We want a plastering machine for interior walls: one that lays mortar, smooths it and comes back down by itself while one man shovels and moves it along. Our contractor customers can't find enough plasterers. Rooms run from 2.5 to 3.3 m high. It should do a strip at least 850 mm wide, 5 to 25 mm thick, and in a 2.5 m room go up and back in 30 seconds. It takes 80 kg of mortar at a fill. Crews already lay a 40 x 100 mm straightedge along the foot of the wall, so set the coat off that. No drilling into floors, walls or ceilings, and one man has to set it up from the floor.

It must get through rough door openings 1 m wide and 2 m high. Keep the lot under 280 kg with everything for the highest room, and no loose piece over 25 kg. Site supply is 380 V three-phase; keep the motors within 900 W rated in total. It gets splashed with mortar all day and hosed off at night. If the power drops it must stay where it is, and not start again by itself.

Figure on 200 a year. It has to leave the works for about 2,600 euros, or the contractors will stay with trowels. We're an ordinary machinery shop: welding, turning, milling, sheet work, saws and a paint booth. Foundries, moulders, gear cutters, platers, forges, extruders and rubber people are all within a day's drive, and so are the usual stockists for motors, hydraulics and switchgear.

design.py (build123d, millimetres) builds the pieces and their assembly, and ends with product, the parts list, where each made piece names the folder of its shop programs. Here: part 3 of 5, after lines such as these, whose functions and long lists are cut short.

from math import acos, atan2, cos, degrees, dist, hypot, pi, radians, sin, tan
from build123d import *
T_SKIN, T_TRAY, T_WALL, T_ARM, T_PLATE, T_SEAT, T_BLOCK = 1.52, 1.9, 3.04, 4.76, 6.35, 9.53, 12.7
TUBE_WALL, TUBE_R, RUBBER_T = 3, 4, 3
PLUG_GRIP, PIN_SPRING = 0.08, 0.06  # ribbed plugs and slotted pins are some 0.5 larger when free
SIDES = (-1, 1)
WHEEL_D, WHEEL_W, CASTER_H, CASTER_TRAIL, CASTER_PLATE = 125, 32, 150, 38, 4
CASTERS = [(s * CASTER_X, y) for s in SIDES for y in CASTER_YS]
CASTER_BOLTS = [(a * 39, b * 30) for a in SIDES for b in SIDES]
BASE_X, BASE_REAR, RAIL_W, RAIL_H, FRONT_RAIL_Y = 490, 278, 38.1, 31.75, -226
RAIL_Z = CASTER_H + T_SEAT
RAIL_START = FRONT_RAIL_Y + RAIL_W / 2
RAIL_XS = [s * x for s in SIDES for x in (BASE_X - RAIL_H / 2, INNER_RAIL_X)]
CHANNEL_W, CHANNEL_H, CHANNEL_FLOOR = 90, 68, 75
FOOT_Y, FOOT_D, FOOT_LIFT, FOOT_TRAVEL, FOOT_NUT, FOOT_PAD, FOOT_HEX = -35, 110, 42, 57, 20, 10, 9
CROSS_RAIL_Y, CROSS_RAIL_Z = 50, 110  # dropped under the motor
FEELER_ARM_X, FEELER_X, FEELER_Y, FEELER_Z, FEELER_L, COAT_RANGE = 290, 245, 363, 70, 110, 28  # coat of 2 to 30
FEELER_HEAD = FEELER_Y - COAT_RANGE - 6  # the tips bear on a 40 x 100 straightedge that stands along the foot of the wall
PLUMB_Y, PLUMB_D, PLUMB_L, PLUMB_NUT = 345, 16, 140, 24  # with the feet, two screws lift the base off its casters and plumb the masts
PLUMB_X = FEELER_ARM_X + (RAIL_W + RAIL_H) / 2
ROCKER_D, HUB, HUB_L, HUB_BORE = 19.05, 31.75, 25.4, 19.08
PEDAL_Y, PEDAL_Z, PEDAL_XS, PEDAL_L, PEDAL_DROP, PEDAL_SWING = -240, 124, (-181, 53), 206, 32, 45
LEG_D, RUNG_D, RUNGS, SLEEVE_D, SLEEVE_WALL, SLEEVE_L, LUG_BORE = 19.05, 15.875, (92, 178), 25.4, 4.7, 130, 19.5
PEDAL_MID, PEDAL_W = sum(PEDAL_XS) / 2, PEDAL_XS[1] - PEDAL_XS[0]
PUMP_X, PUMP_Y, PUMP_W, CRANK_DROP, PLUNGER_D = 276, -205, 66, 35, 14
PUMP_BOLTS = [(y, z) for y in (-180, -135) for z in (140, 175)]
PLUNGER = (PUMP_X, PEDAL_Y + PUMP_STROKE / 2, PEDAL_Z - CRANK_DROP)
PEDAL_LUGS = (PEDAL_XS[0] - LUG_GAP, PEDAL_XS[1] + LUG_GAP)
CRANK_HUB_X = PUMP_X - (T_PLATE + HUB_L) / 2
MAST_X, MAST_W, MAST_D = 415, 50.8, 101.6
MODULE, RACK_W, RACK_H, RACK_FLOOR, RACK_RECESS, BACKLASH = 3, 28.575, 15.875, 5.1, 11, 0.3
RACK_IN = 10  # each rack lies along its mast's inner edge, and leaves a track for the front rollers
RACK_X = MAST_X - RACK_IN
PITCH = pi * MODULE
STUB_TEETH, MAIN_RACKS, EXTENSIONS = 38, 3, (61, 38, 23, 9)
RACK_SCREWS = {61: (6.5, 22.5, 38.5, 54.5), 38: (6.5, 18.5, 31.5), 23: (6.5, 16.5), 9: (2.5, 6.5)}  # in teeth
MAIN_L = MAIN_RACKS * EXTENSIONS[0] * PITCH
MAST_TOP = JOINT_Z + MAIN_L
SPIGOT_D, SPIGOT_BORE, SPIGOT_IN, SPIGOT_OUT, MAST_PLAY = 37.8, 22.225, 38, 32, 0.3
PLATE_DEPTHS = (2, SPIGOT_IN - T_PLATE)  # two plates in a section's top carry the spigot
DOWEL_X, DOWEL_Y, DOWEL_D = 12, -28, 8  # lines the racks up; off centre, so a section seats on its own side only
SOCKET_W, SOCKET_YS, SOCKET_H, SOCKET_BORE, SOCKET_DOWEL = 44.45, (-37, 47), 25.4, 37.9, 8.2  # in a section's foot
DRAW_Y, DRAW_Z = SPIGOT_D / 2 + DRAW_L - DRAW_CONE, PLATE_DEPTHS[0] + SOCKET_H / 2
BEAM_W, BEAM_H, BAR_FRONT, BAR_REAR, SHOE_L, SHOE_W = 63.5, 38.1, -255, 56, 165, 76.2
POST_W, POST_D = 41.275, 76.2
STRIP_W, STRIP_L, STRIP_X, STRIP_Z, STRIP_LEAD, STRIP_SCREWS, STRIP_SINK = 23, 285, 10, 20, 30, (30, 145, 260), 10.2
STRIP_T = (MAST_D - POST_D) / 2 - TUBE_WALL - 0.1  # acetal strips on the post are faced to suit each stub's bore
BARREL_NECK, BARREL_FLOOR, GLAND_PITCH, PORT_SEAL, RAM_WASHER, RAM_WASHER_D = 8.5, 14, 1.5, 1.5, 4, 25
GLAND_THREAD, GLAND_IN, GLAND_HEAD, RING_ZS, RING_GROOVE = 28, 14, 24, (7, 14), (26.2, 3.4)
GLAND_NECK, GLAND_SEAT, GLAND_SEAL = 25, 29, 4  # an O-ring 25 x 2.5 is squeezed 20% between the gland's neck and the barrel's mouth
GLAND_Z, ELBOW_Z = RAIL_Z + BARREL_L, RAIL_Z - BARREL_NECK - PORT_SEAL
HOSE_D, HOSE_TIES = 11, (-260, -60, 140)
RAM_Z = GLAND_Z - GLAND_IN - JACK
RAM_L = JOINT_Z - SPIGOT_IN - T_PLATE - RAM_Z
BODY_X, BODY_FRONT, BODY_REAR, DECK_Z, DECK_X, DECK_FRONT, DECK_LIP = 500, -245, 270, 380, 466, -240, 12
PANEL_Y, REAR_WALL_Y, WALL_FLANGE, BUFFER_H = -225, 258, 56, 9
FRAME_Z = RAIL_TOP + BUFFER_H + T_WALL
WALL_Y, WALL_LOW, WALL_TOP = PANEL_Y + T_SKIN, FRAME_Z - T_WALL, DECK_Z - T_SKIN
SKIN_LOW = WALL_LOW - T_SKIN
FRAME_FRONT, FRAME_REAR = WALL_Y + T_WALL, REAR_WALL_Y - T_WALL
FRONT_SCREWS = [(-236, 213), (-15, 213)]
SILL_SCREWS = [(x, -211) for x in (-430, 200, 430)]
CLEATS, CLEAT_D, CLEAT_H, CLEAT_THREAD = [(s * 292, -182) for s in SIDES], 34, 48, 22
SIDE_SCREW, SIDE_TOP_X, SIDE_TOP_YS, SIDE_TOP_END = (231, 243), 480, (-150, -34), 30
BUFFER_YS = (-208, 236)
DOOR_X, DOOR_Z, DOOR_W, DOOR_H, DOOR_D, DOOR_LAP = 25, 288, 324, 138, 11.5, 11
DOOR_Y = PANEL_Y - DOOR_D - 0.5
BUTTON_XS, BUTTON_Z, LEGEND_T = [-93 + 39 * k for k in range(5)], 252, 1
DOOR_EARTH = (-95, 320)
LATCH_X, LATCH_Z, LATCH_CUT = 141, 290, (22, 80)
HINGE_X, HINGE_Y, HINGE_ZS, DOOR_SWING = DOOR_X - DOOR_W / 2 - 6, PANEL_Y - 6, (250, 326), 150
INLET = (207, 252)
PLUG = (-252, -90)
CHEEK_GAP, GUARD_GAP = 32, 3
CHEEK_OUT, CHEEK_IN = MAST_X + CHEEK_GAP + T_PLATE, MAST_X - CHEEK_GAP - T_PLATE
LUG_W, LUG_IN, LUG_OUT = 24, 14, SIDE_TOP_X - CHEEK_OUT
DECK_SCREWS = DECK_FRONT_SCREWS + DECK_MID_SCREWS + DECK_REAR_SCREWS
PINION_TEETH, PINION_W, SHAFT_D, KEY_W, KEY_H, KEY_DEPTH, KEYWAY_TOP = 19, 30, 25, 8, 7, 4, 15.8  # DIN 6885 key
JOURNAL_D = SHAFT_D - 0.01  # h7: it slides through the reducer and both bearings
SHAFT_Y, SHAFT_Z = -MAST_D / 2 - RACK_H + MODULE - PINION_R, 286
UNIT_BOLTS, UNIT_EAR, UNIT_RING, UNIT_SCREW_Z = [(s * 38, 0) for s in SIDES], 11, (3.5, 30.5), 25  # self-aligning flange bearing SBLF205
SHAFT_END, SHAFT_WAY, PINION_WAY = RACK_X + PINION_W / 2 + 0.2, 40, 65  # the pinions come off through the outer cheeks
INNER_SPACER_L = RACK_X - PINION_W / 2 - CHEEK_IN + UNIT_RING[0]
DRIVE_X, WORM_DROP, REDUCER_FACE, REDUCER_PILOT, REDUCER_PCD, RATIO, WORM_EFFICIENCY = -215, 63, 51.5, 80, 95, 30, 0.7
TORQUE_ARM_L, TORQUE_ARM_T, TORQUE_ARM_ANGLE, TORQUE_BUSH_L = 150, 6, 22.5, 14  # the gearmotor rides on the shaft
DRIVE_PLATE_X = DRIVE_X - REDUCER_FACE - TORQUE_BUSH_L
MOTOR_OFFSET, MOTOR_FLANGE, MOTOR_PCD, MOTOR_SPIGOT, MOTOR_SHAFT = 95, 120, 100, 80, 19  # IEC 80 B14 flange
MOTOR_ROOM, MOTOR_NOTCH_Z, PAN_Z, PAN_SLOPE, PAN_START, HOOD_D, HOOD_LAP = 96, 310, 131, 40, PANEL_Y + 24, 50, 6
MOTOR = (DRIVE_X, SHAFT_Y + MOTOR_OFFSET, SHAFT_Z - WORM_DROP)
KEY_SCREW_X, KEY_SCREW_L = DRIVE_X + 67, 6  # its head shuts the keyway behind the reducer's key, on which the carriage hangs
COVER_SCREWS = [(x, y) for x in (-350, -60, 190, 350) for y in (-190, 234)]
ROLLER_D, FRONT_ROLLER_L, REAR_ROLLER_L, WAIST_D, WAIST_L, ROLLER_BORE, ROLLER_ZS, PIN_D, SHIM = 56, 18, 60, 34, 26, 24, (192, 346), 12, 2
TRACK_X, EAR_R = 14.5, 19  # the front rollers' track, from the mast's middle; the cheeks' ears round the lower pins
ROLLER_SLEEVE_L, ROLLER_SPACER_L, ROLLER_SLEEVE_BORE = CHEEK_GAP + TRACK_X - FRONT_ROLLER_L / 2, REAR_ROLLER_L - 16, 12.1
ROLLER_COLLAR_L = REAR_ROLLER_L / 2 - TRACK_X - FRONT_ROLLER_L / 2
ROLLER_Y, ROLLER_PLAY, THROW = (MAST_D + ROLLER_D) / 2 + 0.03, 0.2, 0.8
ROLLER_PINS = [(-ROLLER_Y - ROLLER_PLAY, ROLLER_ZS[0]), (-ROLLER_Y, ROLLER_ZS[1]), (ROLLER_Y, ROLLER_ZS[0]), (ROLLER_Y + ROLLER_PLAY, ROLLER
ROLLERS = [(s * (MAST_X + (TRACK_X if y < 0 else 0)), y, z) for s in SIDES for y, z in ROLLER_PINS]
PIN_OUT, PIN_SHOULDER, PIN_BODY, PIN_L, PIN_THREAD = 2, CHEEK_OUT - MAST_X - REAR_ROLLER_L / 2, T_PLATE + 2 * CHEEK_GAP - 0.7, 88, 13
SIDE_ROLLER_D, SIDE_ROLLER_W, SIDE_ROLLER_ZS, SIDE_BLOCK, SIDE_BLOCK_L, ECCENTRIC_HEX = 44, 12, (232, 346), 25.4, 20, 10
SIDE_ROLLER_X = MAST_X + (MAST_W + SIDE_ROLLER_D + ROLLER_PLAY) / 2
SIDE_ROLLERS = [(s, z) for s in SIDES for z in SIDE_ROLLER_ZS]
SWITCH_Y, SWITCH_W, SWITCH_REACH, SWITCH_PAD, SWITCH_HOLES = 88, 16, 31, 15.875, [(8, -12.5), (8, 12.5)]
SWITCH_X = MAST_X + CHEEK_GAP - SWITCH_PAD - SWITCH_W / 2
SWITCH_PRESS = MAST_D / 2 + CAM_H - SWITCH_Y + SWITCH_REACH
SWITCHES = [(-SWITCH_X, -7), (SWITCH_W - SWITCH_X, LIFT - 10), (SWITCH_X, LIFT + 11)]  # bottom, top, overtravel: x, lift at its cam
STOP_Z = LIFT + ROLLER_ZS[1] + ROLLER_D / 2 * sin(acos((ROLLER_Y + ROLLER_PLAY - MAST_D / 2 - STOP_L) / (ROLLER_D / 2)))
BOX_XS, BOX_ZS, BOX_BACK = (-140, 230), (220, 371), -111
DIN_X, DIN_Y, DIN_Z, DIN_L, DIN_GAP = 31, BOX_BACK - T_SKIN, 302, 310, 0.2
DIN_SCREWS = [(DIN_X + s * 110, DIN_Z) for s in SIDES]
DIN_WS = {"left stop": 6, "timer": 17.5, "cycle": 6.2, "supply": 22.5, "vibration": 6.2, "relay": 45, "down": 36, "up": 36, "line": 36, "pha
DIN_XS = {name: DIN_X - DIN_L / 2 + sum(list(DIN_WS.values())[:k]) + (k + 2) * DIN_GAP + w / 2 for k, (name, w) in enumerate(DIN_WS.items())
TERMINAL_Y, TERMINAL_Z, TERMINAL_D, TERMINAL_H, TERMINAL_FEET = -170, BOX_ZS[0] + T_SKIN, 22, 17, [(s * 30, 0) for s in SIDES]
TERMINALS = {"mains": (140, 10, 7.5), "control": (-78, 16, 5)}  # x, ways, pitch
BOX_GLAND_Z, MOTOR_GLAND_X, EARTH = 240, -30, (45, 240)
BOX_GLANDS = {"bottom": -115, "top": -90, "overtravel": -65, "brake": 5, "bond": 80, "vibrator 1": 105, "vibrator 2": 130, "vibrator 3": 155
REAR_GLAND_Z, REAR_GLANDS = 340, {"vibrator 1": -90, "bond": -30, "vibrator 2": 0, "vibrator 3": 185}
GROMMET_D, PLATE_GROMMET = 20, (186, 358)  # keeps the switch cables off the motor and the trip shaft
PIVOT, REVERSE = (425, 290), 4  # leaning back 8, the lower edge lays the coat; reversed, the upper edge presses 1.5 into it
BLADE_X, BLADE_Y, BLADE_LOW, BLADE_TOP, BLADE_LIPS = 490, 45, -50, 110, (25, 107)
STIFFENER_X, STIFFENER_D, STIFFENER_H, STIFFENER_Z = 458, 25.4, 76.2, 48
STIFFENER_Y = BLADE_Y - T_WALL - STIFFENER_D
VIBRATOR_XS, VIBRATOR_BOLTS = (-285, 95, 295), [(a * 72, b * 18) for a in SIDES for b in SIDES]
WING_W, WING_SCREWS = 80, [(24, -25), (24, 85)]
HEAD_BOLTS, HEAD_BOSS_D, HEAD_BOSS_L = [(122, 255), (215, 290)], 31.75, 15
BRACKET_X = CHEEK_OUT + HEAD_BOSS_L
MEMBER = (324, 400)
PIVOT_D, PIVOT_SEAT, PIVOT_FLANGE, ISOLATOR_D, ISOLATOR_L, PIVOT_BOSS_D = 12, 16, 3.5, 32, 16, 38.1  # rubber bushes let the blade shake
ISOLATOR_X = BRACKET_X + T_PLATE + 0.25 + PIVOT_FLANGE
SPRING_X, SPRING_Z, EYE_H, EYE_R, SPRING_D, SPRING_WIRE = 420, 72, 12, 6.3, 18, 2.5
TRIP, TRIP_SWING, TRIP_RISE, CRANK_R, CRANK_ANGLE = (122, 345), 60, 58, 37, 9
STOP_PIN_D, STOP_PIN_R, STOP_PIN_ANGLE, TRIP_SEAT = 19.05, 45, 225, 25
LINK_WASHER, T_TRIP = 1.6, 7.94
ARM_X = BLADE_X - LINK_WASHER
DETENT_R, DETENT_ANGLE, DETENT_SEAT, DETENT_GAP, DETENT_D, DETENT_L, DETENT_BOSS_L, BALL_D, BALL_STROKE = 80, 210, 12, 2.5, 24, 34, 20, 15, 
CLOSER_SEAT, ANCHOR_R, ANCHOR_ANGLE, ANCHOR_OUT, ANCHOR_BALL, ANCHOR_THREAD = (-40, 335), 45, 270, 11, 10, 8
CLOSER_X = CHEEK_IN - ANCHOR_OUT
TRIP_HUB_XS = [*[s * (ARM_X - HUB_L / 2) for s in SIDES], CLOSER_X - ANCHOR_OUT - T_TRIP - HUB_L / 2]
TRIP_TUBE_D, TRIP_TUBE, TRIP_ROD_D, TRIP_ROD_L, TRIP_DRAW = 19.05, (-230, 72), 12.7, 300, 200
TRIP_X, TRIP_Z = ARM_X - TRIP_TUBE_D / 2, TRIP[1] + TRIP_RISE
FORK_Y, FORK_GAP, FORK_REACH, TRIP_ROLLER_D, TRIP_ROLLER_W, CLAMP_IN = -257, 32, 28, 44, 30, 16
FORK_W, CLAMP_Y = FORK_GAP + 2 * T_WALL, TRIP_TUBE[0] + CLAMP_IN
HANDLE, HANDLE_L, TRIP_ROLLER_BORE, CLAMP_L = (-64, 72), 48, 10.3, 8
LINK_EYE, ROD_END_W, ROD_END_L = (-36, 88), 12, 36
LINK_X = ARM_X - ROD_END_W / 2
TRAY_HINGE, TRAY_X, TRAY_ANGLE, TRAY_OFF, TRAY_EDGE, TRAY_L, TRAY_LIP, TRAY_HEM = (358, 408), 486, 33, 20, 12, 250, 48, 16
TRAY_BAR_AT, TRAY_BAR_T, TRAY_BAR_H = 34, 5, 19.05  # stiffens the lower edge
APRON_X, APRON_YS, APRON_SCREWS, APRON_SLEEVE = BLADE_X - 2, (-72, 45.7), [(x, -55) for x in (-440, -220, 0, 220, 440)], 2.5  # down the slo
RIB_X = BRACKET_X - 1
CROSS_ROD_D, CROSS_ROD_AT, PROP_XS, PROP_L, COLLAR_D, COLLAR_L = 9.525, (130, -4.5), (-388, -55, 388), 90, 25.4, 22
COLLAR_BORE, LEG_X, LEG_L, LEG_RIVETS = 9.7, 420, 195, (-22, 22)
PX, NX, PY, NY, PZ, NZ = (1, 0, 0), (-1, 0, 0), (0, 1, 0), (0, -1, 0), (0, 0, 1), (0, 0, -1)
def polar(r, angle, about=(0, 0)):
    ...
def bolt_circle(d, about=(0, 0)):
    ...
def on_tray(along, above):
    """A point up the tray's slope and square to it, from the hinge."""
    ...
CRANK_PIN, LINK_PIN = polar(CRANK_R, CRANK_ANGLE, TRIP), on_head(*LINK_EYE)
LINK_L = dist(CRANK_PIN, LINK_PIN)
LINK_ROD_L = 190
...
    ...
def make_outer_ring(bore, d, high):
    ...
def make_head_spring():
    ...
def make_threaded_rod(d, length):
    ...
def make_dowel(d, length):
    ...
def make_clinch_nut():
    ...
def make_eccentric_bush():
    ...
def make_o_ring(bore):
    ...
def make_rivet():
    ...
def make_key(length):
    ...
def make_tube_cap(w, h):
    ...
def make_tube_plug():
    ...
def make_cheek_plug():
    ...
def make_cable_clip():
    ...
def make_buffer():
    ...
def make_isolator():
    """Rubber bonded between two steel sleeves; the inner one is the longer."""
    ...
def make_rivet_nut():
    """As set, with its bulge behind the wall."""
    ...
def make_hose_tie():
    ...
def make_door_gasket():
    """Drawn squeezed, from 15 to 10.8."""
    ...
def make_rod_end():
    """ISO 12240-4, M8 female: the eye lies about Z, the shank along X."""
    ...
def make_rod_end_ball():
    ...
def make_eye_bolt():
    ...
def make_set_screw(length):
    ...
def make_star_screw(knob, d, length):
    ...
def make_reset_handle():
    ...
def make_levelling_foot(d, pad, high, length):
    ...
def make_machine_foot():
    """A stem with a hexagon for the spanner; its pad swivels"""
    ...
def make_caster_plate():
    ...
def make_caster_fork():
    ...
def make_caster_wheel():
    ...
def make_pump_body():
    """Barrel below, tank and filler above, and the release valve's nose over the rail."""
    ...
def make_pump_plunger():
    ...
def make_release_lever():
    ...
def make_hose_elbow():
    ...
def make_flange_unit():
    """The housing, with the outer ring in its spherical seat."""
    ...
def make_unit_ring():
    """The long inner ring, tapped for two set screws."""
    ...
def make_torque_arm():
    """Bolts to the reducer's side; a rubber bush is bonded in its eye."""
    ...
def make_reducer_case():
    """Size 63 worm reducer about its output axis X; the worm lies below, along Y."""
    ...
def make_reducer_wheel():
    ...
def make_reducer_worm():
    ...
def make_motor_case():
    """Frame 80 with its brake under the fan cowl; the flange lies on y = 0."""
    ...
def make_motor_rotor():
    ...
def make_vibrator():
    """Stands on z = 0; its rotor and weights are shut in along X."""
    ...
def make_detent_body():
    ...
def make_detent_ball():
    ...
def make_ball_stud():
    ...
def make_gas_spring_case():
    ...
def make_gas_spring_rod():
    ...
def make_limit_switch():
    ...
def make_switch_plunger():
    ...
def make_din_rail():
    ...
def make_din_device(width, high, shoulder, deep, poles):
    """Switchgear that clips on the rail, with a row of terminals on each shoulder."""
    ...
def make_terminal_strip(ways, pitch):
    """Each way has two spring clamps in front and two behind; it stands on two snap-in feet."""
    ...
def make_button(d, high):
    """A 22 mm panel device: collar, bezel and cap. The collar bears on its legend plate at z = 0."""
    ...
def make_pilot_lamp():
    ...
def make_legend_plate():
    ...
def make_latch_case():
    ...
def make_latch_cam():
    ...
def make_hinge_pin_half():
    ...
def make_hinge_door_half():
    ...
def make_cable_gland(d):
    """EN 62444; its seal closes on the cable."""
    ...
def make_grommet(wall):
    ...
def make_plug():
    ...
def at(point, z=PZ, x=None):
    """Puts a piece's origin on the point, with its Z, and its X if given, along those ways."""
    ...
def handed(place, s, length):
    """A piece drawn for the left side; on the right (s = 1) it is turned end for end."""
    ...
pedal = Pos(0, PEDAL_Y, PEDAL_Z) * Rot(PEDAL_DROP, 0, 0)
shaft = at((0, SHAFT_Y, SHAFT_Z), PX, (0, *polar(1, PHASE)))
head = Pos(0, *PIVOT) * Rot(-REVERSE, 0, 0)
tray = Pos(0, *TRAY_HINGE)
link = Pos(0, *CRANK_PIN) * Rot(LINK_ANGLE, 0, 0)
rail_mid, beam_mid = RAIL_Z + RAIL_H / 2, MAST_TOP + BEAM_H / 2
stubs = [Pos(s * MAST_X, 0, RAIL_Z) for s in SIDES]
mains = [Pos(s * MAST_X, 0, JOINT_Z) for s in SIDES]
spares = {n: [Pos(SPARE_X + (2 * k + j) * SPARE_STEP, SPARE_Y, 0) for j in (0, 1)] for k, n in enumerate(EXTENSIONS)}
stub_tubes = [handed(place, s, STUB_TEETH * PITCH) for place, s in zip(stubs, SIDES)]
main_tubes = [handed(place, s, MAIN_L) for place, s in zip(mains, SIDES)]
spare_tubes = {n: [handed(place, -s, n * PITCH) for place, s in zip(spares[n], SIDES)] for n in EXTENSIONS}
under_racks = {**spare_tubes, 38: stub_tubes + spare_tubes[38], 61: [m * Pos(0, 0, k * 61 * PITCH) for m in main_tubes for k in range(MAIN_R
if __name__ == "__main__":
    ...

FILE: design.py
    racks = {n: [place * Pos(RACK_IN, -MAST_D / 2, 0) for place in under_racks[n]] for n in EXTENSIONS}
    rack_screws = [(n, k, place * at((0, -RACK_FLOOR, tooth * PITCH), NY)) for n in EXTENSIONS for k, place in enumerate(racks[n], 1) for tooth in RACK_SCREWS[n]]
    spigot_ends = mains + [place * Pos(0, 0, n * PITCH) for n in EXTENSIONS for place in spares[n]]
    spigots = [place * Pos(0, 0, -SPIGOT_IN) for place in spigot_ends] + [at((s * MAST_X, 0, MAST_TOP), NZ) for s in SIDES]
    sections = [(place, MAIN_L, s) for place, s in zip(mains, SIDES)] + [(place, n * PITCH, -s) for n in EXTENSIONS for place, s in zip(spares[n], SIDES)]  # with their hands
    mast_plates = [handed(place * Pos(0, 0, length - T_PLATE - d), s, T_PLATE) for place, length, s in sections for d in PLATE_DEPTHS]
    mast_plates += [handed(place * Pos(0, 0, -T_PLATE - PLATE_DEPTHS[0]), s, T_PLATE) for place, s in zip(mains, SIDES)]
    strips = [place * at((-face * s * STRIP_X, face * POST_D / 2, STRIP_Z), PZ, (face, 0, 0)) for place, s in zip(stubs, SIDES) for face in SIDES]
    hubs = [pedal * Pos(x, 0, 0) for x in (*PEDAL_XS, CRANK_HUB_X)] + [Pos(x, *TRIP) for x in TRIP_HUB_XS]
    detents = [at((s * (ARM_X - DETENT_GAP), *DETENT), (s, 0, 0)) for s in SIDES]
    pivots = [head * at((s * ISOLATOR_X, 0, 0), (s, 0, 0)) for s in SIDES]
    stiffener = head * at((-STIFFENER_X, STIFFENER_Y + STIFFENER_D / 2, STIFFENER_Z), PX)
    apron = tray * tray_face(TRAY_OFF + T_TRAY).location
    lugs = [at((s * x, y, z), PZ, (s, 0, 0)) for s in SIDES
            for x, y, z in ((CHEEK_IN - LUG_IN, 0, WALL_TOP - T_PLATE), *[(SIDE_TOP_X, y, WALL_TOP - T_PLATE) for y in SIDE_TOP_YS], (SIDE_TOP_X, BUFFER_YS[1], WALL_LOW))]
    flange_units = [at((s * CHEEK_IN, SHAFT_Y, SHAFT_Z), (-s, 0, 0), (0, -s, 0)) for s in SIDES]
    roller_ends = [at((x, y, z), (e, 0, 0)) * Pos(0, 0, (FRONT_ROLLER_L if y < 0 else REAR_ROLLER_L) / 2) for x, y, z in ROLLERS for e in SIDES]
    roller_ends += [at((s * SIDE_ROLLER_X, SIDE_ROLLER_W / 2, z), PY, (s, 0, 0)) for s, z in SIDE_ROLLERS]
    pins = [at((s * CHEEK_OUT, y, z), (-s, 0, 0), PZ) for s in SIDES for y, z in ROLLER_PINS]
    din = {name: at((x, DIN_Y, DIN_Z), NY) for name, x in DIN_XS.items()}
    buttons = [at((x, DOOR_Y - LEGEND_T, BUTTON_Z), NY) for x in BUTTON_XS]
    terminals = {name: Pos(x, TERMINAL_Y, TERMINAL_Z) for name, (x, _, _) in TERMINALS.items()}
    small_glands = [((x, BOX_BACK, BOX_GLAND_Z), T_SKIN) for x in BOX_GLANDS.values()] + [((x, REAR_WALL_Y, REAR_GLAND_Z), T_WALL) for x in REAR_GLANDS.values()]
    earths = [at((EARTH[0], DIN_Y, EARTH[1]), NY), at((DOOR_EARTH[0], DOOR_Y + T_SKIN, DOOR_EARTH[1]), PY)]
    member = at((-BRACKET_X, *MEMBER), PX)
    clips = [member * at(*seat, PZ) for seat in MEMBER_NUTS]
    vibrators = [head * at((x, STIFFENER_Y, STIFFENER_Z), NY) for x in VIBRATOR_XS]
    link_pins = [at((s * ARM_X, *pin), (-s, 0, 0)) for s in SIDES for pin in (CRANK_PIN, LINK_PIN)]
    release = (PUMP_X, PUMP_Y - 48, 206)
    prop_y, prop_z = on_tray(*CROSS_ROD_AT)

    side_rail, feeler_arm, feeler_plate, caster_pad, pad_skirt = make_side_rail(), make_feeler_arm(), make_feeler_plate(), make_caster_pad(), make_pad_skirt()
    mast_seat, foot_channel, foot_nut, pedal_lug = make_mast_seat(), make_foot_channel(), make_foot_nut(), make_pedal_lug()
    caster_plate, caster_fork, caster_wheel, rail_cap = make_caster_plate(), make_caster_fork(), make_caster_wheel(), make_tube_cap(RAIL_W, RAIL_H)
    hub, spigot, mast_plate, frame_lug, side_block = make_hub(), make_spigot(), make_mast_plate(), make_frame_lug(), make_side_block()
    rack, extension = {n: make_rack(n) for n in EXTENSIONS}, {n: make_extension(n) for n in EXTENSIONS}
    mast_stub, main_mast, inner_cheek, outer_cheek, pinion = make_mast_stub(), make_main_mast(), make_inner_cheek(), make_outer_cheek(), make_pinion()
    front_roller, rear_roller, side_roller, roller_pin, mast_socket = make_front_roller(), make_rear_roller(), make_side_roller(), make_roller_pin(), make_mast_socket()
    small_inner, small_outer, small_gland, large_gland, nut_m10 = make_ring(12, 17.1, 8), make_outer_ring(17.2, 28, 8), make_cable_gland(12), make_cable_gland(20), make_nut(10, 16, 8.4)
    shim, spring_pin, buffer, rivet_nut, rod_end, eye_bolt = make_ring(12.1, 18, SHIM), make_ring(3.6, 6 + PIN_SPRING, 30), make_buffer(), make_rivet_nut(), make_rod_end(), make_eye_bolt()
    m6x8, m6x12, m6x16, m8x16 = make_button_screw(6, 8), make_button_screw(6, 12), make_button_screw(6, 16), make_button_screw(8, 16)
    bolt_m8x12, bolt_m8x20, cap_m6x16 = make_bolt(8, 12), make_bolt(8, 20), make_cap_screw(6, 16)
    nut_m8, lock_nut_m6, vibrator, push_button = make_nut(8, 13, 6.8), make_nut(6, 10, 5.2, 1.8), make_vibrator(), make_button(24, 18)

    assembly = Compound(children=[
        at((-BASE_X, FRONT_RAIL_Y, rail_mid), PX) * make_front_rail(),  # Front rail-1
        *[at((x, RAIL_START, rail_mid), PY) * side_rail for x in RAIL_XS],  # Side rail
        *[at((s * BASE_X, FRONT_RAIL_Y, rail_mid), (s, 0, 0)) * rail_cap for s in SIDES],  # Rail cap
        *[at((x, BASE_REAR, rail_mid), PY) * make_tube_cap(RAIL_H, RAIL_H) for x in RAIL_XS],  # Side rail cap
        *[Pos(x, y, CASTER_H) * caster_pad for x, y in CASTERS],  # Caster pad
        *[at((x, y, RAIL_Z), PZ, (x, 0, 0)) * pad_skirt for x, y in CASTERS],  # Pad skirt
        *[at((s * MAST_X, 0, CASTER_H), PZ, (s, 0, 0)) * mast_seat for s in SIDES],  # Mast seat
        stubs[0] * make_guide_post(-1),  # Left post-1
        stubs[1] * make_guide_post(1),  # Right post-1
        *[Pos(s * MAST_X, 0, CASTER_H - CHANNEL_H) * foot_channel for s in SIDES],  # Foot channel
        *[Pos(s * MAST_X, FOOT_Y, CASTER_H - CHANNEL_H - FOOT_NUT) * foot_nut for s in SIDES],  # Foot nut
        *[Pos(s * MAST_X, FOOT_Y, FOOT_LIFT) * make_machine_foot() for s in SIDES],  # Levelling foot
        at((CHANNEL_W / 2 - MAST_X, CROSS_RAIL_Y, CROSS_RAIL_Z), PX) * make_cross_rail(),  # Cross rail-1
        *[at((s * FEELER_ARM_X, FEELER_Y, CROSS_RAIL_Z), NY) * feeler_arm for s in SIDES],  # Feeler arm
        *[at((s * FEELER_X, FEELER_Y + T_BLOCK / 2, FEELER_Z), (0, -s, 0), (s, 0, 0)) * feeler_plate for s in SIDES],  # Feeler plate
        *[Pos(s * PLUMB_X, PLUMB_Y, CROSS_RAIL_Z) * make_plumb_nut() for s in SIDES],  # Plumb nut
        *[Pos(s * PLUMB_X, PLUMB_Y, FOOT_LIFT + PLUMB_L) * make_star_screw(63, PLUMB_D, PLUMB_L) for s in SIDES],  # Plumb screw
        *[at((s * FEELER_X, FEELER_HEAD, FEELER_Z), NY) * make_star_screw(50, 12, FEELER_L) for s in SIDES],  # Feeler screw
        *[at((s * FEELER_X, FEELER_Y, FEELER_Z), NY) * make_nut(12, 18, 6) for s in SIDES],  # Feeler nut
        *[Pos(x, y, 0) * caster_plate for x, y in CASTERS],  # Caster plate
        *[Pos(x, y, 0) * caster_fork for x, y in CASTERS],  # Caster fork
        *[at((x, y - CASTER_TRAIL, WHEEL_D / 2), PX) * caster_wheel for x, y in CASTERS],  # Caster wheel
        *[at((x + u, y + v, CASTER_H - CASTER_PLATE), NZ) * bolt_m8x12 for x, y in CASTERS for u, v in CASTER_BOLTS],  # Caster bolt

        *[Pos(x, PEDAL_Y, PEDAL_Z) * pedal_lug for x in PEDAL_LUGS],  # Pedal lug
        pedal * make_pedal_shaft(),  # Pedal shaft-1
        *[place * hub for place in hubs[:3]],  # Hub
        *[place * hub for place in hubs[3:]],  # Trip hub
        *[place * Pos(0, 0, -15) * spring_pin for place in hubs],  # Hub pin
        *[pedal * at((x, -HUB / 2, 0), NY) * make_pedal_leg() for x in PEDAL_XS],  # Pedal leg
        *[pedal * at((PEDAL_MID, -r, 0), NY) * make_pedal_rung() for r in RUNGS],  # Pedal rung
        pedal * Pos(PEDAL_MID, -RUNGS[0], 0) * make_pedal_sleeve(),  # Pedal sleeve-1
        Pos(PUMP_X, PEDAL_Y, PEDAL_Z) * Rot(PEDAL_SWING / 2, 0, 0) * make_pump_crank(),  # Pump crank-1
        Pos(PUMP_X - PUMP_W / 2 - T_SEAT, 0, 0) * make_pump_plate(),  # Pump plate-1
        Pos(PUMP_X, PUMP_Y, 0) * make_pump_body(),  # Pump body-1
        Pos(*PLUNGER) * make_pump_plunger(),  # Pump plunger-1
        at(PLUNGER, PX) * Pos(0, 0, -9) * make_ring(5, 8 + PIN_SPRING, 18),  # Clevis pin-1
        Pos(*release) * make_release_lever(),  # Release lever-1
        *[at((PUMP_X - PUMP_W / 2 - T_SEAT, y, z), NX) * bolt_m8x20 for y, z in PUMP_BOLTS],  # Pump bolt
        *[place * make_ram_barrel() for place in stubs],  # Ram barrel
        *[Pos(s * MAST_X, 0, ELBOW_Z) * make_hose_elbow() for s in SIDES],  # Hose elbow
        *[Pos(s * MAST_X, 0, ELBOW_Z) * make_ring(13.5, 18, PORT_SEAL) for s in SIDES],  # Port washer
        *[Pos(x, CROSS_RAIL_Y, CROSS_RAIL_Z) * make_hose_tie() for x in HOSE_TIES],  # Hose tie
        *[place * make_wear_strip() for place in strips],  # Wear strip
        *[place * at((0, STRIP_T - (STRIP_SINK - 8.96) / 2, z), PY) * make_countersunk_screw() for place in strips for z in STRIP_SCREWS],  # Strip screw
        *[Pos(s * MAST_X, 0, GLAND_Z - GLAND_SEAL / 2) * make_o_ring(GLAND_NECK) for s in SIDES],  # Gland seal
        *[Pos(s * MAST_X, 0, GLAND_Z) * make_ram_gland() for s in SIDES],  # Ram gland

        *[Pos(s * MAST_X, 0, GLAND_Z + z) * make_o_ring(22) for s in SIDES for z in RING_ZS],  # Ram seal
        *[Pos(s * MAST_X, 0, RAM_Z) * make_ram_rod() for s in SIDES],  # Ram rod
        *[Pos(s * MAST_X, 0, RAM_Z - RAM_WASHER) * make_ram_washer() for s in SIDES],  # Ram washer
        *[at((s * MAST_X, 0, z), way) * m8x16 for s in SIDES for z, way in ((RAM_Z - RAM_WASHER, NZ), (RAM_Z + RAM_L + T_PLATE, PZ))],  # Ram screw

        *[place * mast_stub for place in stub_tubes],  # Mast stub
        *[place * main_mast for place in main_tubes],  # Main mast
        *[place * extension[61] for place in spare_tubes[61]],  # Extension 61
        *[place * extension[38] for place in spare_tubes[38]],  # Extension 38
        *[place * extension[23] for place in spare_tubes[23]],  # Extension 23
        *[place * extension[9] for place in spare_tubes[9]],  # Extension 9
        *[place * rack[61] for place in racks[61]],  # Rack 61
        *[place * rack[38] for place in racks[38]],  # Rack 38
        *[place * rack[23] for place in racks[23]],  # Rack 23
        *[place * rack[9] for place in racks[9]],  # Rack 9
        *[place * m6x16 for _, _, place in rack_screws],  # Rack screw
        *[place * Pos(0, 0, -RACK_FLOOR) * rivet_nut for _, _, place in rack_screws],  # Rack nut
        *[place * spigot for place in spigots],  # Spigot
        *[place * mast_plate for place in mast_plates],  # Mast plate
        *[place * Pos(0, 0, -T_PLATE) * make_ram_plate() for place in spigots[:2]],  # Ram plate
        *[place * Pos(s * DOWEL_X, DOWEL_Y, -T_PLATE - PLATE_DEPTHS[0]) * make_dowel(DOWEL_D, 20) for place, (_, _, s) in zip(spigot_ends, sections)],  # Mast dowel
        *[handed(place * Pos(0, 0, PLATE_DEPTHS[0]), s, SOCKET_H) * mast_socket for place, _, s in sections],  # Mast socket
        *[place * at((0, DRAW_Y, DRAW_Z), PY) * make_draw_screw() for place, _, _ in sections],  # Draw screw
        *[at((s * (MAST_X + MAST_W / 2), 0, FRAME_Z), PZ, (s, 0, 0)) * make_rest_bar() for s in SIDES],  # Rest bar
        *[Pos(x, MAST_D / 2, SHAFT_Z + lift) * make_switch_cam() for x, lift in SWITCHES],  # Switch cam
        *[Pos(s * MAST_X, MAST_D / 2, STOP_Z) * make_stop_block() for s in SIDES],  # Stop block
        at((MAST_W / 2 - MAST_X, 0, beam_mid), PX) * make_top_beam(),  # Top beam-1
        *[at((s * MAST_X, BAR_FRONT, beam_mid), PY) * make_end_bar() for s in SIDES],  # End bar
        *[at((s * MAST_X, y, beam_mid), way) * make_tube_cap(MAST_W, BEAM_H) for s in SIDES for y, way in ((BAR_FRONT, NY), (BAR_REAR, PY))],  # Bar cap
        at((MAST_X + MAST_W / 2, BAR_REAR - SHOE_W / 2 - 5, beam_mid), PX) * make_ceiling_shoe(),  # Ceiling shoe-1
        at((MAST_X + MAST_W / 2 + SHOE_L, BAR_REAR - SHOE_W / 2 - 5, beam_mid), PX) * make_tube_cap(SHOE_W, BEAM_H),  # Shoe cap-1

        Pos() * make_front_wall(),  # Front wall-1
        Pos() * make_rear_wall(),  # Rear wall-1
        *[Pos(s * (CHEEK_IN + T_PLATE / 2), 0, 0) * inner_cheek for s in SIDES],  # Inner cheek
        *[Pos(s * (CHEEK_OUT - T_PLATE / 2), 0, 0) * outer_cheek for s in SIDES],  # Outer cheek
        Pos(-MAST_X, 0, 0) * make_pinion_guard(),  # Pinion guard-1
        Pos(MAST_X, 0, 0) * make_right_pinion_guard(),  # Right pinion guard-1
        Pos(DRIVE_PLATE_X, 0, 0) * make_drive_plate(),  # Drive plate-1
        Pos() * make_motor_hood(),  # Motor hood-1
        Pos() * make_electrical_box(),  # Electrical box-1
        *[place * frame_lug for place in lugs],  # Frame lug
        *[at((s * (BODY_X - T_SKIN), *SIDE_SCREW), (s, 0, 0)) * make_panel_post() for s in SIDES],  # Panel post
        *[at((s * CHEEK_OUT, *polar(STOP_PIN_R, STOP_PIN_ANGLE, TRIP)), (s, 0, 0)) * make_stop_pin() for s in SIDES],  # Stop pin
        *[at((s * CHEEK_OUT, *DETENT), (s, 0, 0)) * make_detent_boss() for s in SIDES],  # Detent boss
        *[at((s * CHEEK_OUT, y, z), (s, 0, 0)) * make_head_boss() for s in SIDES for y, z in HEAD_BOLTS],  # Head boss
        *[at(*seat) * rivet_nut for seat in FRONT_NUTS + REAR_NUTS],  # Wall nut
        *[place * Pos(0, -THROW, SHIM) * side_block for place in roller_ends[16:]],  # Side block
        *[Pos(s * (MAST_X + CHEEK_GAP - SWITCH_PAD / 2), SWITCH_Y + SWITCH_HOLES[0][0], SHAFT_Z) * make_switch_pad() for s in SIDES],  # Switch pad
        *[at((s * SIDE_TOP_X, y, WALL_LOW), NZ) * buffer for s in SIDES for y in BUFFER_YS],  # Bottom buffer

        *[at((x, y, z), PX) * front_roller for x, y, z in ROLLERS if y < 0],  # Front roller
        *[at((x, y, z), PX) * rear_roller for x, y, z in ROLLERS if y > 0],  # Rear roller
        *[at((s * (MAST_X - CHEEK_GAP), y, z), (s, 0, 0)) * make_roller_sleeve(ROLLER_SLEEVE_L) for s in SIDES for y, z in ROLLER_PINS if y < 0],  # Roller sleeve
        *[at((s * (CHEEK_OUT - PIN_SHOULDER), y, z), (-s, 0, 0)) * make_roller_sleeve(ROLLER_COLLAR_L) for s in SIDES for y, z in ROLLER_PINS if y < 0],  # Roller collar
        *[at((x - ROLLER_SPACER_L / 2, y, z), PX) * make_roller_sleeve(ROLLER_SPACER_L) for x, y, z in ROLLERS if y > 0],  # Bearing spacer
        *[place * Pos(0, 0, -SIDE_ROLLER_W / 2) * side_roller for place in roller_ends[16:]],  # Side roller
        *[place * Pos(0, 0, -8) * small_inner for place in roller_ends],  # Roller bearing inner
        *[place * Pos(0, 0, -8) * small_outer for place in roller_ends],  # Roller bearing outer
        *[at((s * (MAST_X + (TRACK_X - SHIM / 2 if y < 0 else -CHEEK_GAP)), y, z), (s, 0, 0)) * shim for s in SIDES for y, z in ROLLER_PINS],  # Roller shim
        *[place * shim for place in roller_ends[16:]],  # Roller shim
        *[place * roller_pin for place in pins],  # Roller pin
        *[place * Pos(THROW, 0, CHEEK_OUT - CHEEK_IN) * nut_m10 for place in pins],  # Roller nut
        *[place * at((0, 0, -8), NZ) * make_eccentric_bush() for place in roller_ends[16:]],  # Eccentric bush
        *[place * at((0, -THROW, -8 - ECCENTRIC_HEX), NZ) * make_cap_screw(8, 35) for place in roller_ends[16:]],  # Side roller screw

        shaft * make_cross_shaft(),  # Cross shaft-1
        *[shaft * Pos(0, 0, s * RACK_X - PINION_W / 2) * pinion for s in SIDES],  # Pinion
        *[shaft * Pos(0, 0, s * RACK_X) * make_key(28) for s in SIDES],  # Pinion key
        shaft * Pos(0, 0, DRIVE_X) * make_key(80),  # Reducer key-1
        shaft * at((SHAFT_D / 2 - KEY_DEPTH, 0, KEY_SCREW_X), PX) * make_cap_screw(4, KEY_SCREW_L),  # Keyway screw-1
        *[shaft * at((0, 0, s * (RACK_X - PINION_W / 2)), (0, 0, -s)) * make_shaft_spacer(INNER_SPACER_L) for s in SIDES],  # Inner spacer
        *[place * make_unit_ring() for place in flange_units],  # Shaft bearing inner
        *[place * make_flange_unit() for place in flange_units],  # Shaft bearing outer
        *[place * Pos(u, v, UNIT_EAR) * make_cap_screw(8, 20) for place in flange_units for u, v in UNIT_BOLTS],  # Housing screw
        *[place * at((0, 0, UNIT_SCREW_Z), way) * Pos(0, 0, JOURNAL_D / 2 + 6) * make_set_screw(6) for place in flange_units for way in (PX, PY)],  # Bearing screw
        *[at((s * CHEEK_OUT, SHAFT_Y, SHAFT_Z), (s, 0, 0)) * make_cheek_plug() for s in SIDES],  # Cheek plug
        *[at((s * SHAFT_END, SHAFT_Y, SHAFT_Z), (s, 0, 0)) * make_ring(10.5, 30, 2.5) for s in SIDES],  # Shaft washer
        *[at((s * (SHAFT_END + 2.5), SHAFT_Y, SHAFT_Z), (s, 0, 0)) * make_bolt(10, 20) for s in SIDES],  # Shaft bolt
        Pos(DRIVE_X, SHAFT_Y, SHAFT_Z) * make_reducer_case(),  # Reducer case-1
        shaft * Pos(0, 0, DRIVE_X) * make_reducer_wheel(),  # Reducer wheel-1
        Pos(*MOTOR) * make_reducer_worm(),  # Reducer worm-1
        Pos(*MOTOR) * make_motor_case(),  # Motor case-1
        Pos(*MOTOR) * make_motor_rotor(),  # Motor rotor-1
        *[Pos(*MOTOR) * at((u, -10, v), NY, PZ) * make_bolt(6, 20) for u, v in bolt_circle(MOTOR_PCD)],  # Motor bolt
        Pos(DRIVE_X - REDUCER_FACE, SHAFT_Y, SHAFT_Z) * make_torque_arm(),  # Torque arm-1
        *[at((DRIVE_X - REDUCER_FACE - TORQUE_ARM_T, y, z), NX) * bolt_m8x20 for y, z in bolt_circle(REDUCER_PCD, (SHAFT_Y, SHAFT_Z))],  # Reducer bolt
        at((DRIVE_PLATE_X - T_PLATE, *TORQUE_PIN), NX) * make_bolt(10, 30),  # Torque bolt-1
        at((DRIVE_X - REDUCER_FACE, *TORQUE_PIN), PX) * nut_m10,  # Torque nut-1

        *[Pos(x, SWITCH_Y, SHAFT_Z) * make_limit_switch() for x, _ in SWITCHES],  # Limit switch
        *[Pos(x, SWITCH_Y + SWITCH_PRESS * (lift < 0), SHAFT_Z) * make_switch_plunger() for x, lift in SWITCHES],  # Switch plunger
        *[at((1.5 * SWITCH_W - SWITCH_X, SWITCH_Y + y, SHAFT_Z + z), PX) * make_cap_screw(5, 40) for y, z in SWITCH_HOLES],  # Long switch screw
        *[at((SWITCH_X - SWITCH_W / 2, SWITCH_Y + y, SHAFT_Z + z), NX) * make_cap_screw(5, 25) for y, z in SWITCH_HOLES],  # Short switch screw
        at((DIN_X, DIN_Y, DIN_Z), NY) * make_din_rail(),  # DIN rail-1
        *[at((x, BOX_BACK, z), PY) * make_clinch_nut() for x, z in DIN_SCREWS],  # Clinch nut
        *[at((x, DIN_Y - 1, z), NY) * make_button_screw(4, 6) for x, z in DIN_SCREWS],  # DIN rail screw
        din["breaker"] * make_din_device(DIN_WS["breaker"], 82, 50, 74, 4),  # Breaker-1
        din["phase"] * make_din_device(DIN_WS["phase"], 84, 48, 66, 3),  # Phase relay-1
        *[din[name] * make_din_device(DIN_WS[name], 77, 62, 86, 4) for name in ("up", "down", "line")],  # Contactor
        din["relay"] * make_din_device(DIN_WS["relay"], 76, 58, 82, 3),  # Thermal relay-1
        din["supply"] * make_din_device(DIN_WS["supply"], 84, 40, 60, 2),  # Control supply-1
        din["timer"] * make_din_device(DIN_WS["timer"], 84, 48, 66, 2),  # Reversing timer-1
        din["cycle"] * make_din_device(DIN_WS["cycle"], 84, 52, 74, 1),  # Cycle relay-1
        din["vibration"] * make_din_device(DIN_WS["vibration"], 84, 52, 74, 1),  # Vibrator relay-1
        *[din[name] * make_din_device(DIN_WS[name], 46, 24, 34, 1) for name in ("left stop", "right stop")],  # Rail stop
        terminals["mains"] * make_terminal_strip(*TERMINALS["mains"][1:]),  # Terminal block-1
        terminals["control"] * make_terminal_strip(*TERMINALS["control"][1:]),  # Control terminals-1
        at((EARTH[0], BOX_BACK, EARTH[1]), NY) * make_dowel(6, 16),  # Earth stud-1
        earths[1] * make_dowel(6, 10),  # Door earth stud-1
        *[place * make_ring(6.4, 12, 1) for place in earths],  # Earth lug
        *[place * Pos(0, 0, 1) * make_nut(6, 10, 5.2) for place in earths],  # Earth nut
        *[at(point, PY, PZ) * small_gland for point, _ in small_glands],  # Small gland
        *[at(point, NY, PZ) * Pos(0, 0, wall) * make_nut(12, 17, 5) for point, wall in small_glands],  # Small gland nut
        *[at((x, *PLATE_GROMMET), way) * make_grommet(T_PLATE) for x, way in ((-CHEEK_IN, PX), (DRIVE_PLATE_X, PX), (CHEEK_IN, NX))],  # Plate grommet
        *[at(point, way, PZ) * large_gland for point, way in (((INLET[0], WALL_Y, INLET[1]), NY), ((MOTOR_GLAND_X, BOX_BACK, BOX_GLAND_Z), PY))],  # Cable gland
        *[at(point, way, PZ) * make_nut(20, 26, 6) for point, way in (((INLET[0], FRAME_FRONT, INLET[1]), PY), ((MOTOR_GLAND_X, DIN_Y, BOX_GLAND_Z), NY))],  # Gland nut
        Pos(*PLUG, DECK_Z) * make_plug(),  # Plug-1

        Pos() * make_deck(),  # Deck-1
        *[handed(Pos(s * MAST_X, 0, WALL_TOP - RUBBER_T), s, RUBBER_T) * make_wiper() for s in SIDES],  # Wiper
        *[Pos(x, y, DECK_Z) * m6x12 for x, y in DECK_SCREWS],  # Deck screw
        *[Pos(x, y, DECK_Z) * make_cord_cleat() for x, y in CLEATS],  # Cord cleat
        *[at((x, y, WALL_TOP), NZ) * make_threaded_rod(8, 20) for x, y in CLEATS],  # Cleat stud
        Pos() * make_front_panel(),  # Front panel-1
        *[at((x, PANEL_Y, z), NY) * m6x12 for x, z in FRONT_SCREWS],  # Front screw
        *[at((x, y, SKIN_LOW), NZ) * m6x12 for x, y in SILL_SCREWS],  # Front screw
        Pos() * make_left_panel(),  # Left panel-1
        Pos() * make_right_panel(),  # Right panel-1
        *[Pos(s * SIDE_TOP_X, y, DECK_Z) * m6x8 for s in SIDES for y in SIDE_TOP_YS],  # Side screw
        *[at((s * BODY_X, *SIDE_SCREW), (s, 0, 0)) * m6x8 for s in SIDES],  # Side screw
        Pos() * make_belly_pan(),  # Belly pan-1
        Pos(0, PAN_START, 0) * make_pan_end(),  # Pan end-1
        *[at((x, y, SKIN_LOW), NZ) * m6x12 for x, y in COVER_SCREWS],  # Pan screw
        Pos(DOOR_X, DOOR_Y, DOOR_Z) * make_door(),  # Door-1
        Pos(DOOR_X, DOOR_Y, DOOR_Z) * make_door_gasket(),  # Door gasket-1
        *[Pos(HINGE_X, HINGE_Y, z) * make_hinge_pin_half() for z in HINGE_ZS],  # Hinge pin half
        *[Pos(HINGE_X, HINGE_Y, z) * make_hinge_door_half() for z in HINGE_ZS],  # Hinge door half
        at((LATCH_X, DOOR_Y, LATCH_Z), NY) * make_latch_case(),  # Latch case-1
        at((LATCH_X, DOOR_Y, LATCH_Z), NY) * make_latch_cam(),  # Latch cam-1
        at((LATCH_X, WALL_Y, LATCH_Z), NY) * make_latch_tongue(),  # Latch tongue-1
        at((LATCH_X, FRAME_FRONT, LATCH_Z), PY) * make_ring(4.3, 12, 1),  # Tongue washer-1
        at((LATCH_X, FRAME_FRONT + 1, LATCH_Z), PY) * make_button_screw(4, 8),  # Tongue screw-1
        buttons[0] * make_pilot_lamp(),  # Power lamp-1
        buttons[1] * push_button,  # Vibration button-1
        buttons[2] * push_button,  # Down button-1
        buttons[3] * push_button,  # Up button-1
        buttons[4] * make_button(36, 32),  # Stop button-1
        *[place * Pos(0, 0, -LEGEND_T) * make_legend_plate() for place in buttons],  # Legend plate
        *[place * at((0, 0, -LEGEND_T - T_SKIN), NZ) * make_ring(22, 29, 7) for place in buttons],  # Button nut

        Pos(0, *TRIP) * make_trip_shaft(),  # Trip shaft-1
        *[at((s * CHEEK_OUT, *TRIP), (-s, 0, 0)) * make_trip_bush() for s in SIDES],  # Trip bush
        *[Pos(s * (ARM_X + T_TRIP / 2), *TRIP) * make_trip_arm() for s in SIDES],  # Trip arm
        *[Pos(s * TRIP_X, TRIP_TUBE[0], TRIP_Z) * make_trip_tube() for s in SIDES],  # Trip tube
        *[at((s * TRIP_X, CLAMP_Y, TRIP_Z - TRIP_ROD_D / 2 - CLAMP_L), NZ) * make_set_screw(CLAMP_L) for s in SIDES],  # Set screw
        *[at((s * TRIP_X, CLAMP_Y, TRIP_Z - TRIP_TUBE_D / 2), NZ, PY) * make_nut(6, 10, 5.2) for s in SIDES],  # Tube nut
        *[place * make_detent_body() for place in detents],  # Detent body
        *[at((s * (CHEEK_OUT + DETENT_BOSS_L), *DETENT), (s, 0, 0)) * make_nut(DETENT_D, 36, 12) for s in SIDES],  # Detent nut
        *[place * Pos(0, 0, BALL_STROKE - BALL_D / 2) * make_detent_ball() for place in detents],  # Detent ball
        *[at((s * TRIP_X - FORK_GAP / 2, FORK_Y - FORK_REACH, TRIP_Z), PX) * make_ring(6.2, 10, FORK_GAP) for s in SIDES],  # Fork sleeve
        *[at((s * TRIP_X, TRIP_TUBE[1], TRIP_Z), PY) * make_tube_plug() for s in SIDES],  # Tube plug
        *[Pos(s * TRIP_X, FORK_Y, TRIP_Z) * make_trip_rod() for s in SIDES],  # Trip rod
        *[Pos(s * TRIP_X, FORK_Y, TRIP_Z) * make_roller_fork() for s in SIDES],  # Roller fork
        *[at((s * TRIP_X, FORK_Y - FORK_REACH, TRIP_Z), PX) * make_trip_roller() for s in SIDES],  # Trip roller
        *[at((s * (TRIP_X + FORK_W / 2), FORK_Y - FORK_REACH, TRIP_Z), (s, 0, 0)) * make_button_screw(6, 45) for s in SIDES],  # Fork screw
        *[at((s * (TRIP_X - FORK_W / 2), FORK_Y - FORK_REACH, TRIP_Z), (-s, 0, 0)) * lock_nut_m6 for s in SIDES],  # Fork nut
        at((ARM_X + T_TRIP, TRIP[0] + HANDLE[0], TRIP[1] + HANDLE[1]), PX, (0, -1, 4)) * make_reset_handle(),  # Reset handle-1
        Pos(CLOSER_X - ANCHOR_OUT - T_TRIP, *TRIP) * Rot(ANCHOR_ANGLE, 0, 0) * make_spring_crank(),  # Spring crank-1
        *[at((CLOSER_X + s * ANCHOR_OUT, *point), (-s, 0, 0)) * make_ball_stud() for s, point in zip(SIDES, (ANCHOR, CLOSER_SEAT))],  # Ball stud
        at((CLOSER_X, *CLOSER_SEAT), (0, *polar(1, CLOSER_SLOPE)), NX) * make_gas_spring_case(),  # Gas spring case-1
        at((CLOSER_X, *ANCHOR), (0, *polar(-1, CLOSER_SLOPE)), PX) * make_gas_spring_rod(),  # Gas spring rod-1
        *[link * at((s * LINK_X, y, 0), PX, way) * rod_end for s in SIDES for y, way in ((0, PY), (LINK_L, NY))],  # Rod end
        *[link * at((s * LINK_X, (LINK_L + LINK_ROD_L) / 2, 0), PY) * make_threaded_rod(8, LINK_ROD_L) for s in SIDES],  # Link rod
        *[link * at((s * LINK_X, y, 0), way, PZ) * nut_m8 for s in SIDES for y, way in ((ROD_END_L, PY), (LINK_L - ROD_END_L, NY))],  # Link nut
        *[place * Pos(0, 0, -LINK_WASHER) * make_ring(8.4, 16, LINK_WASHER) for place in link_pins[1::2]],  # Link washer
        *[place * Pos(0, 0, ROD_END_W / 2) * make_rod_end_ball() for place in link_pins],  # Rod end ball
        *[place * Pos(0, 0, ROD_END_W) * make_button_screw(8, 20) for place in link_pins[::2]],  # Crank screw
        *[place * Pos(0, 0, ROD_END_W) * make_button_screw(8, 25) for place in link_pins[1::2]],  # Link screw
        *[at((s * (BLADE_X + T_ARM), *LINK_PIN), (s, 0, 0)) * make_nut(8, 13, 4) for s in SIDES],  # Link lock nut

        *[at((s * (BRACKET_X + T_PLATE), y, z), (s, 0, 0)) * make_bolt(12, 20) for s in SIDES for y, z in HEAD_BOLTS],  # Head bolt
        *[Pos(s * (BRACKET_X + T_PLATE / 2), 0, 0) * make_head_bracket() for s in SIDES],  # Head bracket
        member * make_cross_member(),  # Cross member-1
        *[place * rivet_nut for place in clips],  # Member nut
        *[place * make_cable_clip() for place in clips],  # Cable clip
        *[place * Pos(0, 0, 1) * m6x12 for place in clips],  # Clip screw
        *[at((s * (BRACKET_X + T_PLATE), *PIVOT), (s, 0, 0)) * make_shoulder_screw(PIVOT_D, 20) for s in SIDES],  # Pivot screw
        head * make_blade(),  # Blade-1
        stiffener * make_blade_stiffener(),  # Blade stiffener-1
        *[stiffener * Pos(0, 0, z) * make_stiffener_cap() for z in (-T_WALL, 2 * STIFFENER_X)],  # Stiffener cap
        *[stiffener * at(*seat) * rivet_nut for seat in BLADE_NUTS],  # Blade nut
        *[head * Pos(s * (BLADE_X + T_ARM / 2), 0, 0) * make_end_plate() for s in SIDES],  # End plate
        *[place * make_pivot_boss() for place in pivots],  # Pivot boss
        *[place * make_isolator() for place in pivots],  # Isolator
        *[place * make_pivot_bush() for place in pivots],  # Pivot bush
        *[at((s * BRACKET_X, *PIVOT), (-s, 0, 0)) * make_nut(10, 16, 8.4) for s in SIDES],  # Pivot nut
        head * Pos(BLADE_X + T_ARM, 0, 0) * make_blade_wing(),  # Blade wing-1
        *[head * at((BLADE_X + T_ARM + T_WALL, y, z), PX) * m6x16 for y, z in WING_SCREWS],  # Wing screw
        *[head * at((BLADE_X, y, z), NX) * lock_nut_m6 for y, z in WING_SCREWS],  # End plate nut
        *[place * vibrator for place in vibrators],  # Vibrator
        *[place * Pos(u, v, 5) * cap_m6x16 for place in vibrators for u, v in VIBRATOR_BOLTS],  # Vibrator screw
        *[at((s * SPRING_X, REAR_WALL_Y, SPRING_FROM[1]), PY) * eye_bolt for s in SIDES],  # Eye bolt
        *[head * at((s * SPRING_X, STIFFENER_Y, SPRING_Z), NY) * eye_bolt for s in SIDES],  # Eye bolt
        *[at((s * SPRING_X, SPRING_FROM[0] + SPRING_SEAT, SPRING_FROM[1]), PY) * make_head_spring() for s in SIDES],  # Head spring

        tray * make_tray(),  # Tray-1
        *[tray * Pos(s * (RIB_X - T_ARM / 2), 0, 0) * make_tray_rib() for s in SIDES],  # Tray rib
        *[tray * at((s * RIB_X, 0, 0), (s, 0, 0)) * make_shoulder_screw(8, 8) for s in SIDES],  # Tray screw
        *[tray * at((s * (RIB_X - T_ARM), 0, 0), (-s, 0, 0)) * make_nut(6, 10, 5.2) for s in SIDES],  # Tray nut
        apron * Pos(0, -TRAY_BAR_AT, -T_TRAY) * make_tray_bar(),  # Tray bar-1
        apron * make_apron(),  # Apron-1
        *[apron * Pos(x, y, 0) * make_ring(6.4, 10, APRON_SLEEVE) for x, y in APRON_SCREWS],  # Apron sleeve
        *[apron * Pos(x, y, APRON_SLEEVE) * make_ring(6.4, 18, 1.6) for x, y in APRON_SCREWS],  # Apron washer
        *[apron * Pos(x, y, APRON_SLEEVE + 1.6) * m6x16 for x, y in APRON_SCREWS],  # Apron screw
        *[apron * at((x, y, -T_TRAY), NZ) * lock_nut_m6 for x, y in APRON_SCREWS],  # Apron nut
        tray * Pos(0, prop_y, prop_z) * make_cross_rod(),  # Cross rod-1
        *[tray * Pos(x, prop_y, prop_z) * make_prop_collar() for x in PROP_XS],  # Prop collar
        *[tray * Pos(x, prop_y, prop_z - CROSS_ROD_D / 2) * make_threaded_rod(8, PROP_L) for x in PROP_XS],  # Tray strut
        *[tray * at((x, prop_y, prop_z - COLLAR_D / 2), NZ) * nut_m8 for x in PROP_XS],  # Strut nut
        *[tray * Pos(s * LEG_X, LEG_Y, LIP_Z + T_TRAY) * make_leg_plate() for s in SIDES],  # Leg plate
        *[tray * Pos(s * LEG_X + dx, LEG_Y, LIP_Z + T_TRAY + T_WALL) * make_rivet() for s in SIDES for dx in LEG_RIVETS],  # Leg rivet
        *[Pos(s * LEG_X, TRAY_HINGE[0] + LEG_Y, DECK_Z) * make_levelling_foot(8, 34, 10, LEG_L) for s in SIDES],  # Tray leg
        *[tray * at((s * LEG_X, LEG_Y, z), way) * nut_m8 for s in SIDES for z, way in ((LIP_Z, NZ), (LIP_Z + T_TRAY + T_WALL, PZ))],  # Leg nut
    ])

    S235, S355, STAINLESS, C45, BRONZE, ACETAL = "mild steel S235", "structural steel S355", "stainless steel 304", "steel C45", "phosphor bronze", "acetal (POM)"
    BLACK, GREY, ZINC, BRIGHT = "black paint", "dark grey paint", "zinc steel", "stainless steel"
    made = [
        (S235, BLACK, "Front rail, Side rail, Caster pad, Pad skirt, Mast seat, Left post, Right post, Foot channel, Foot nut, Cross rail, Feeler arm, Feeler plate, Plumb nut, Pedal lug, "
                      "Pump plate, Hub, Pedal leg, Pedal rung, Pedal sleeve, Top beam, End bar, Ceiling shoe, Head bracket, Cross member"),
        (S235, GREY, "Front wall, Rear wall, Inner cheek, Outer cheek, Pinion guard, Drive plate, Motor hood, Electrical box, Frame lug, Panel post, Stop pin, Head boss, Detent boss, "
                     "Right pinion guard, Side block, Switch pad"),
        (S235, ZINC, "Trip shaft, Trip hub, Roller fork, Roller sleeve, Roller collar, Bearing spacer, Inner spacer"),
        (S355, ZINC, "Trip arm, Trip tube, Trip rod, Spring crank"), (S355, BLACK, "Pump crank"), ("alloy steel 42CrMo4", BLACK, "Pedal shaft"),
        (STAINLESS, BRIGHT, "Mast stub, Main mast, Extension 61, Extension 38, Extension 23, Extension 9, Spigot, Mast socket, Mast plate, Ram plate, Rest bar, Switch cam, Stop block, "
                            "Deck, Front panel, Left panel, Right panel, Belly pan, Pan end, Door, Latch tongue, Blade, Blade stiffener, Stiffener cap, End plate, Pivot boss, Blade wing, "
                            "Tray, Tray bar, Tray rib, Cross rod, Prop collar, Leg plate"),
        (C45, ZINC, "Rack 61, Rack 38, Rack 23, Rack 9, Front roller, Rear roller, Side roller, Ram barrel"),
        (C45, "blackened steel", "Cross shaft, Pinion, Roller pin, Ram washer"),
        ("hardened shaft steel", "chrome", "Ram rod"),
        ("spring steel", ZINC, "Head spring"),
        (BRONZE, "bronze", "Ram gland, Trip bush, Pivot bush"),
        (ACETAL, "white plastic", "Trip roller, Wear strip"),
        (ACETAL, "#2f78b8 plastic", "Cord cleat"),
        ("rubber EPDM", "black rubber", "Wiper, Apron"),
    ]
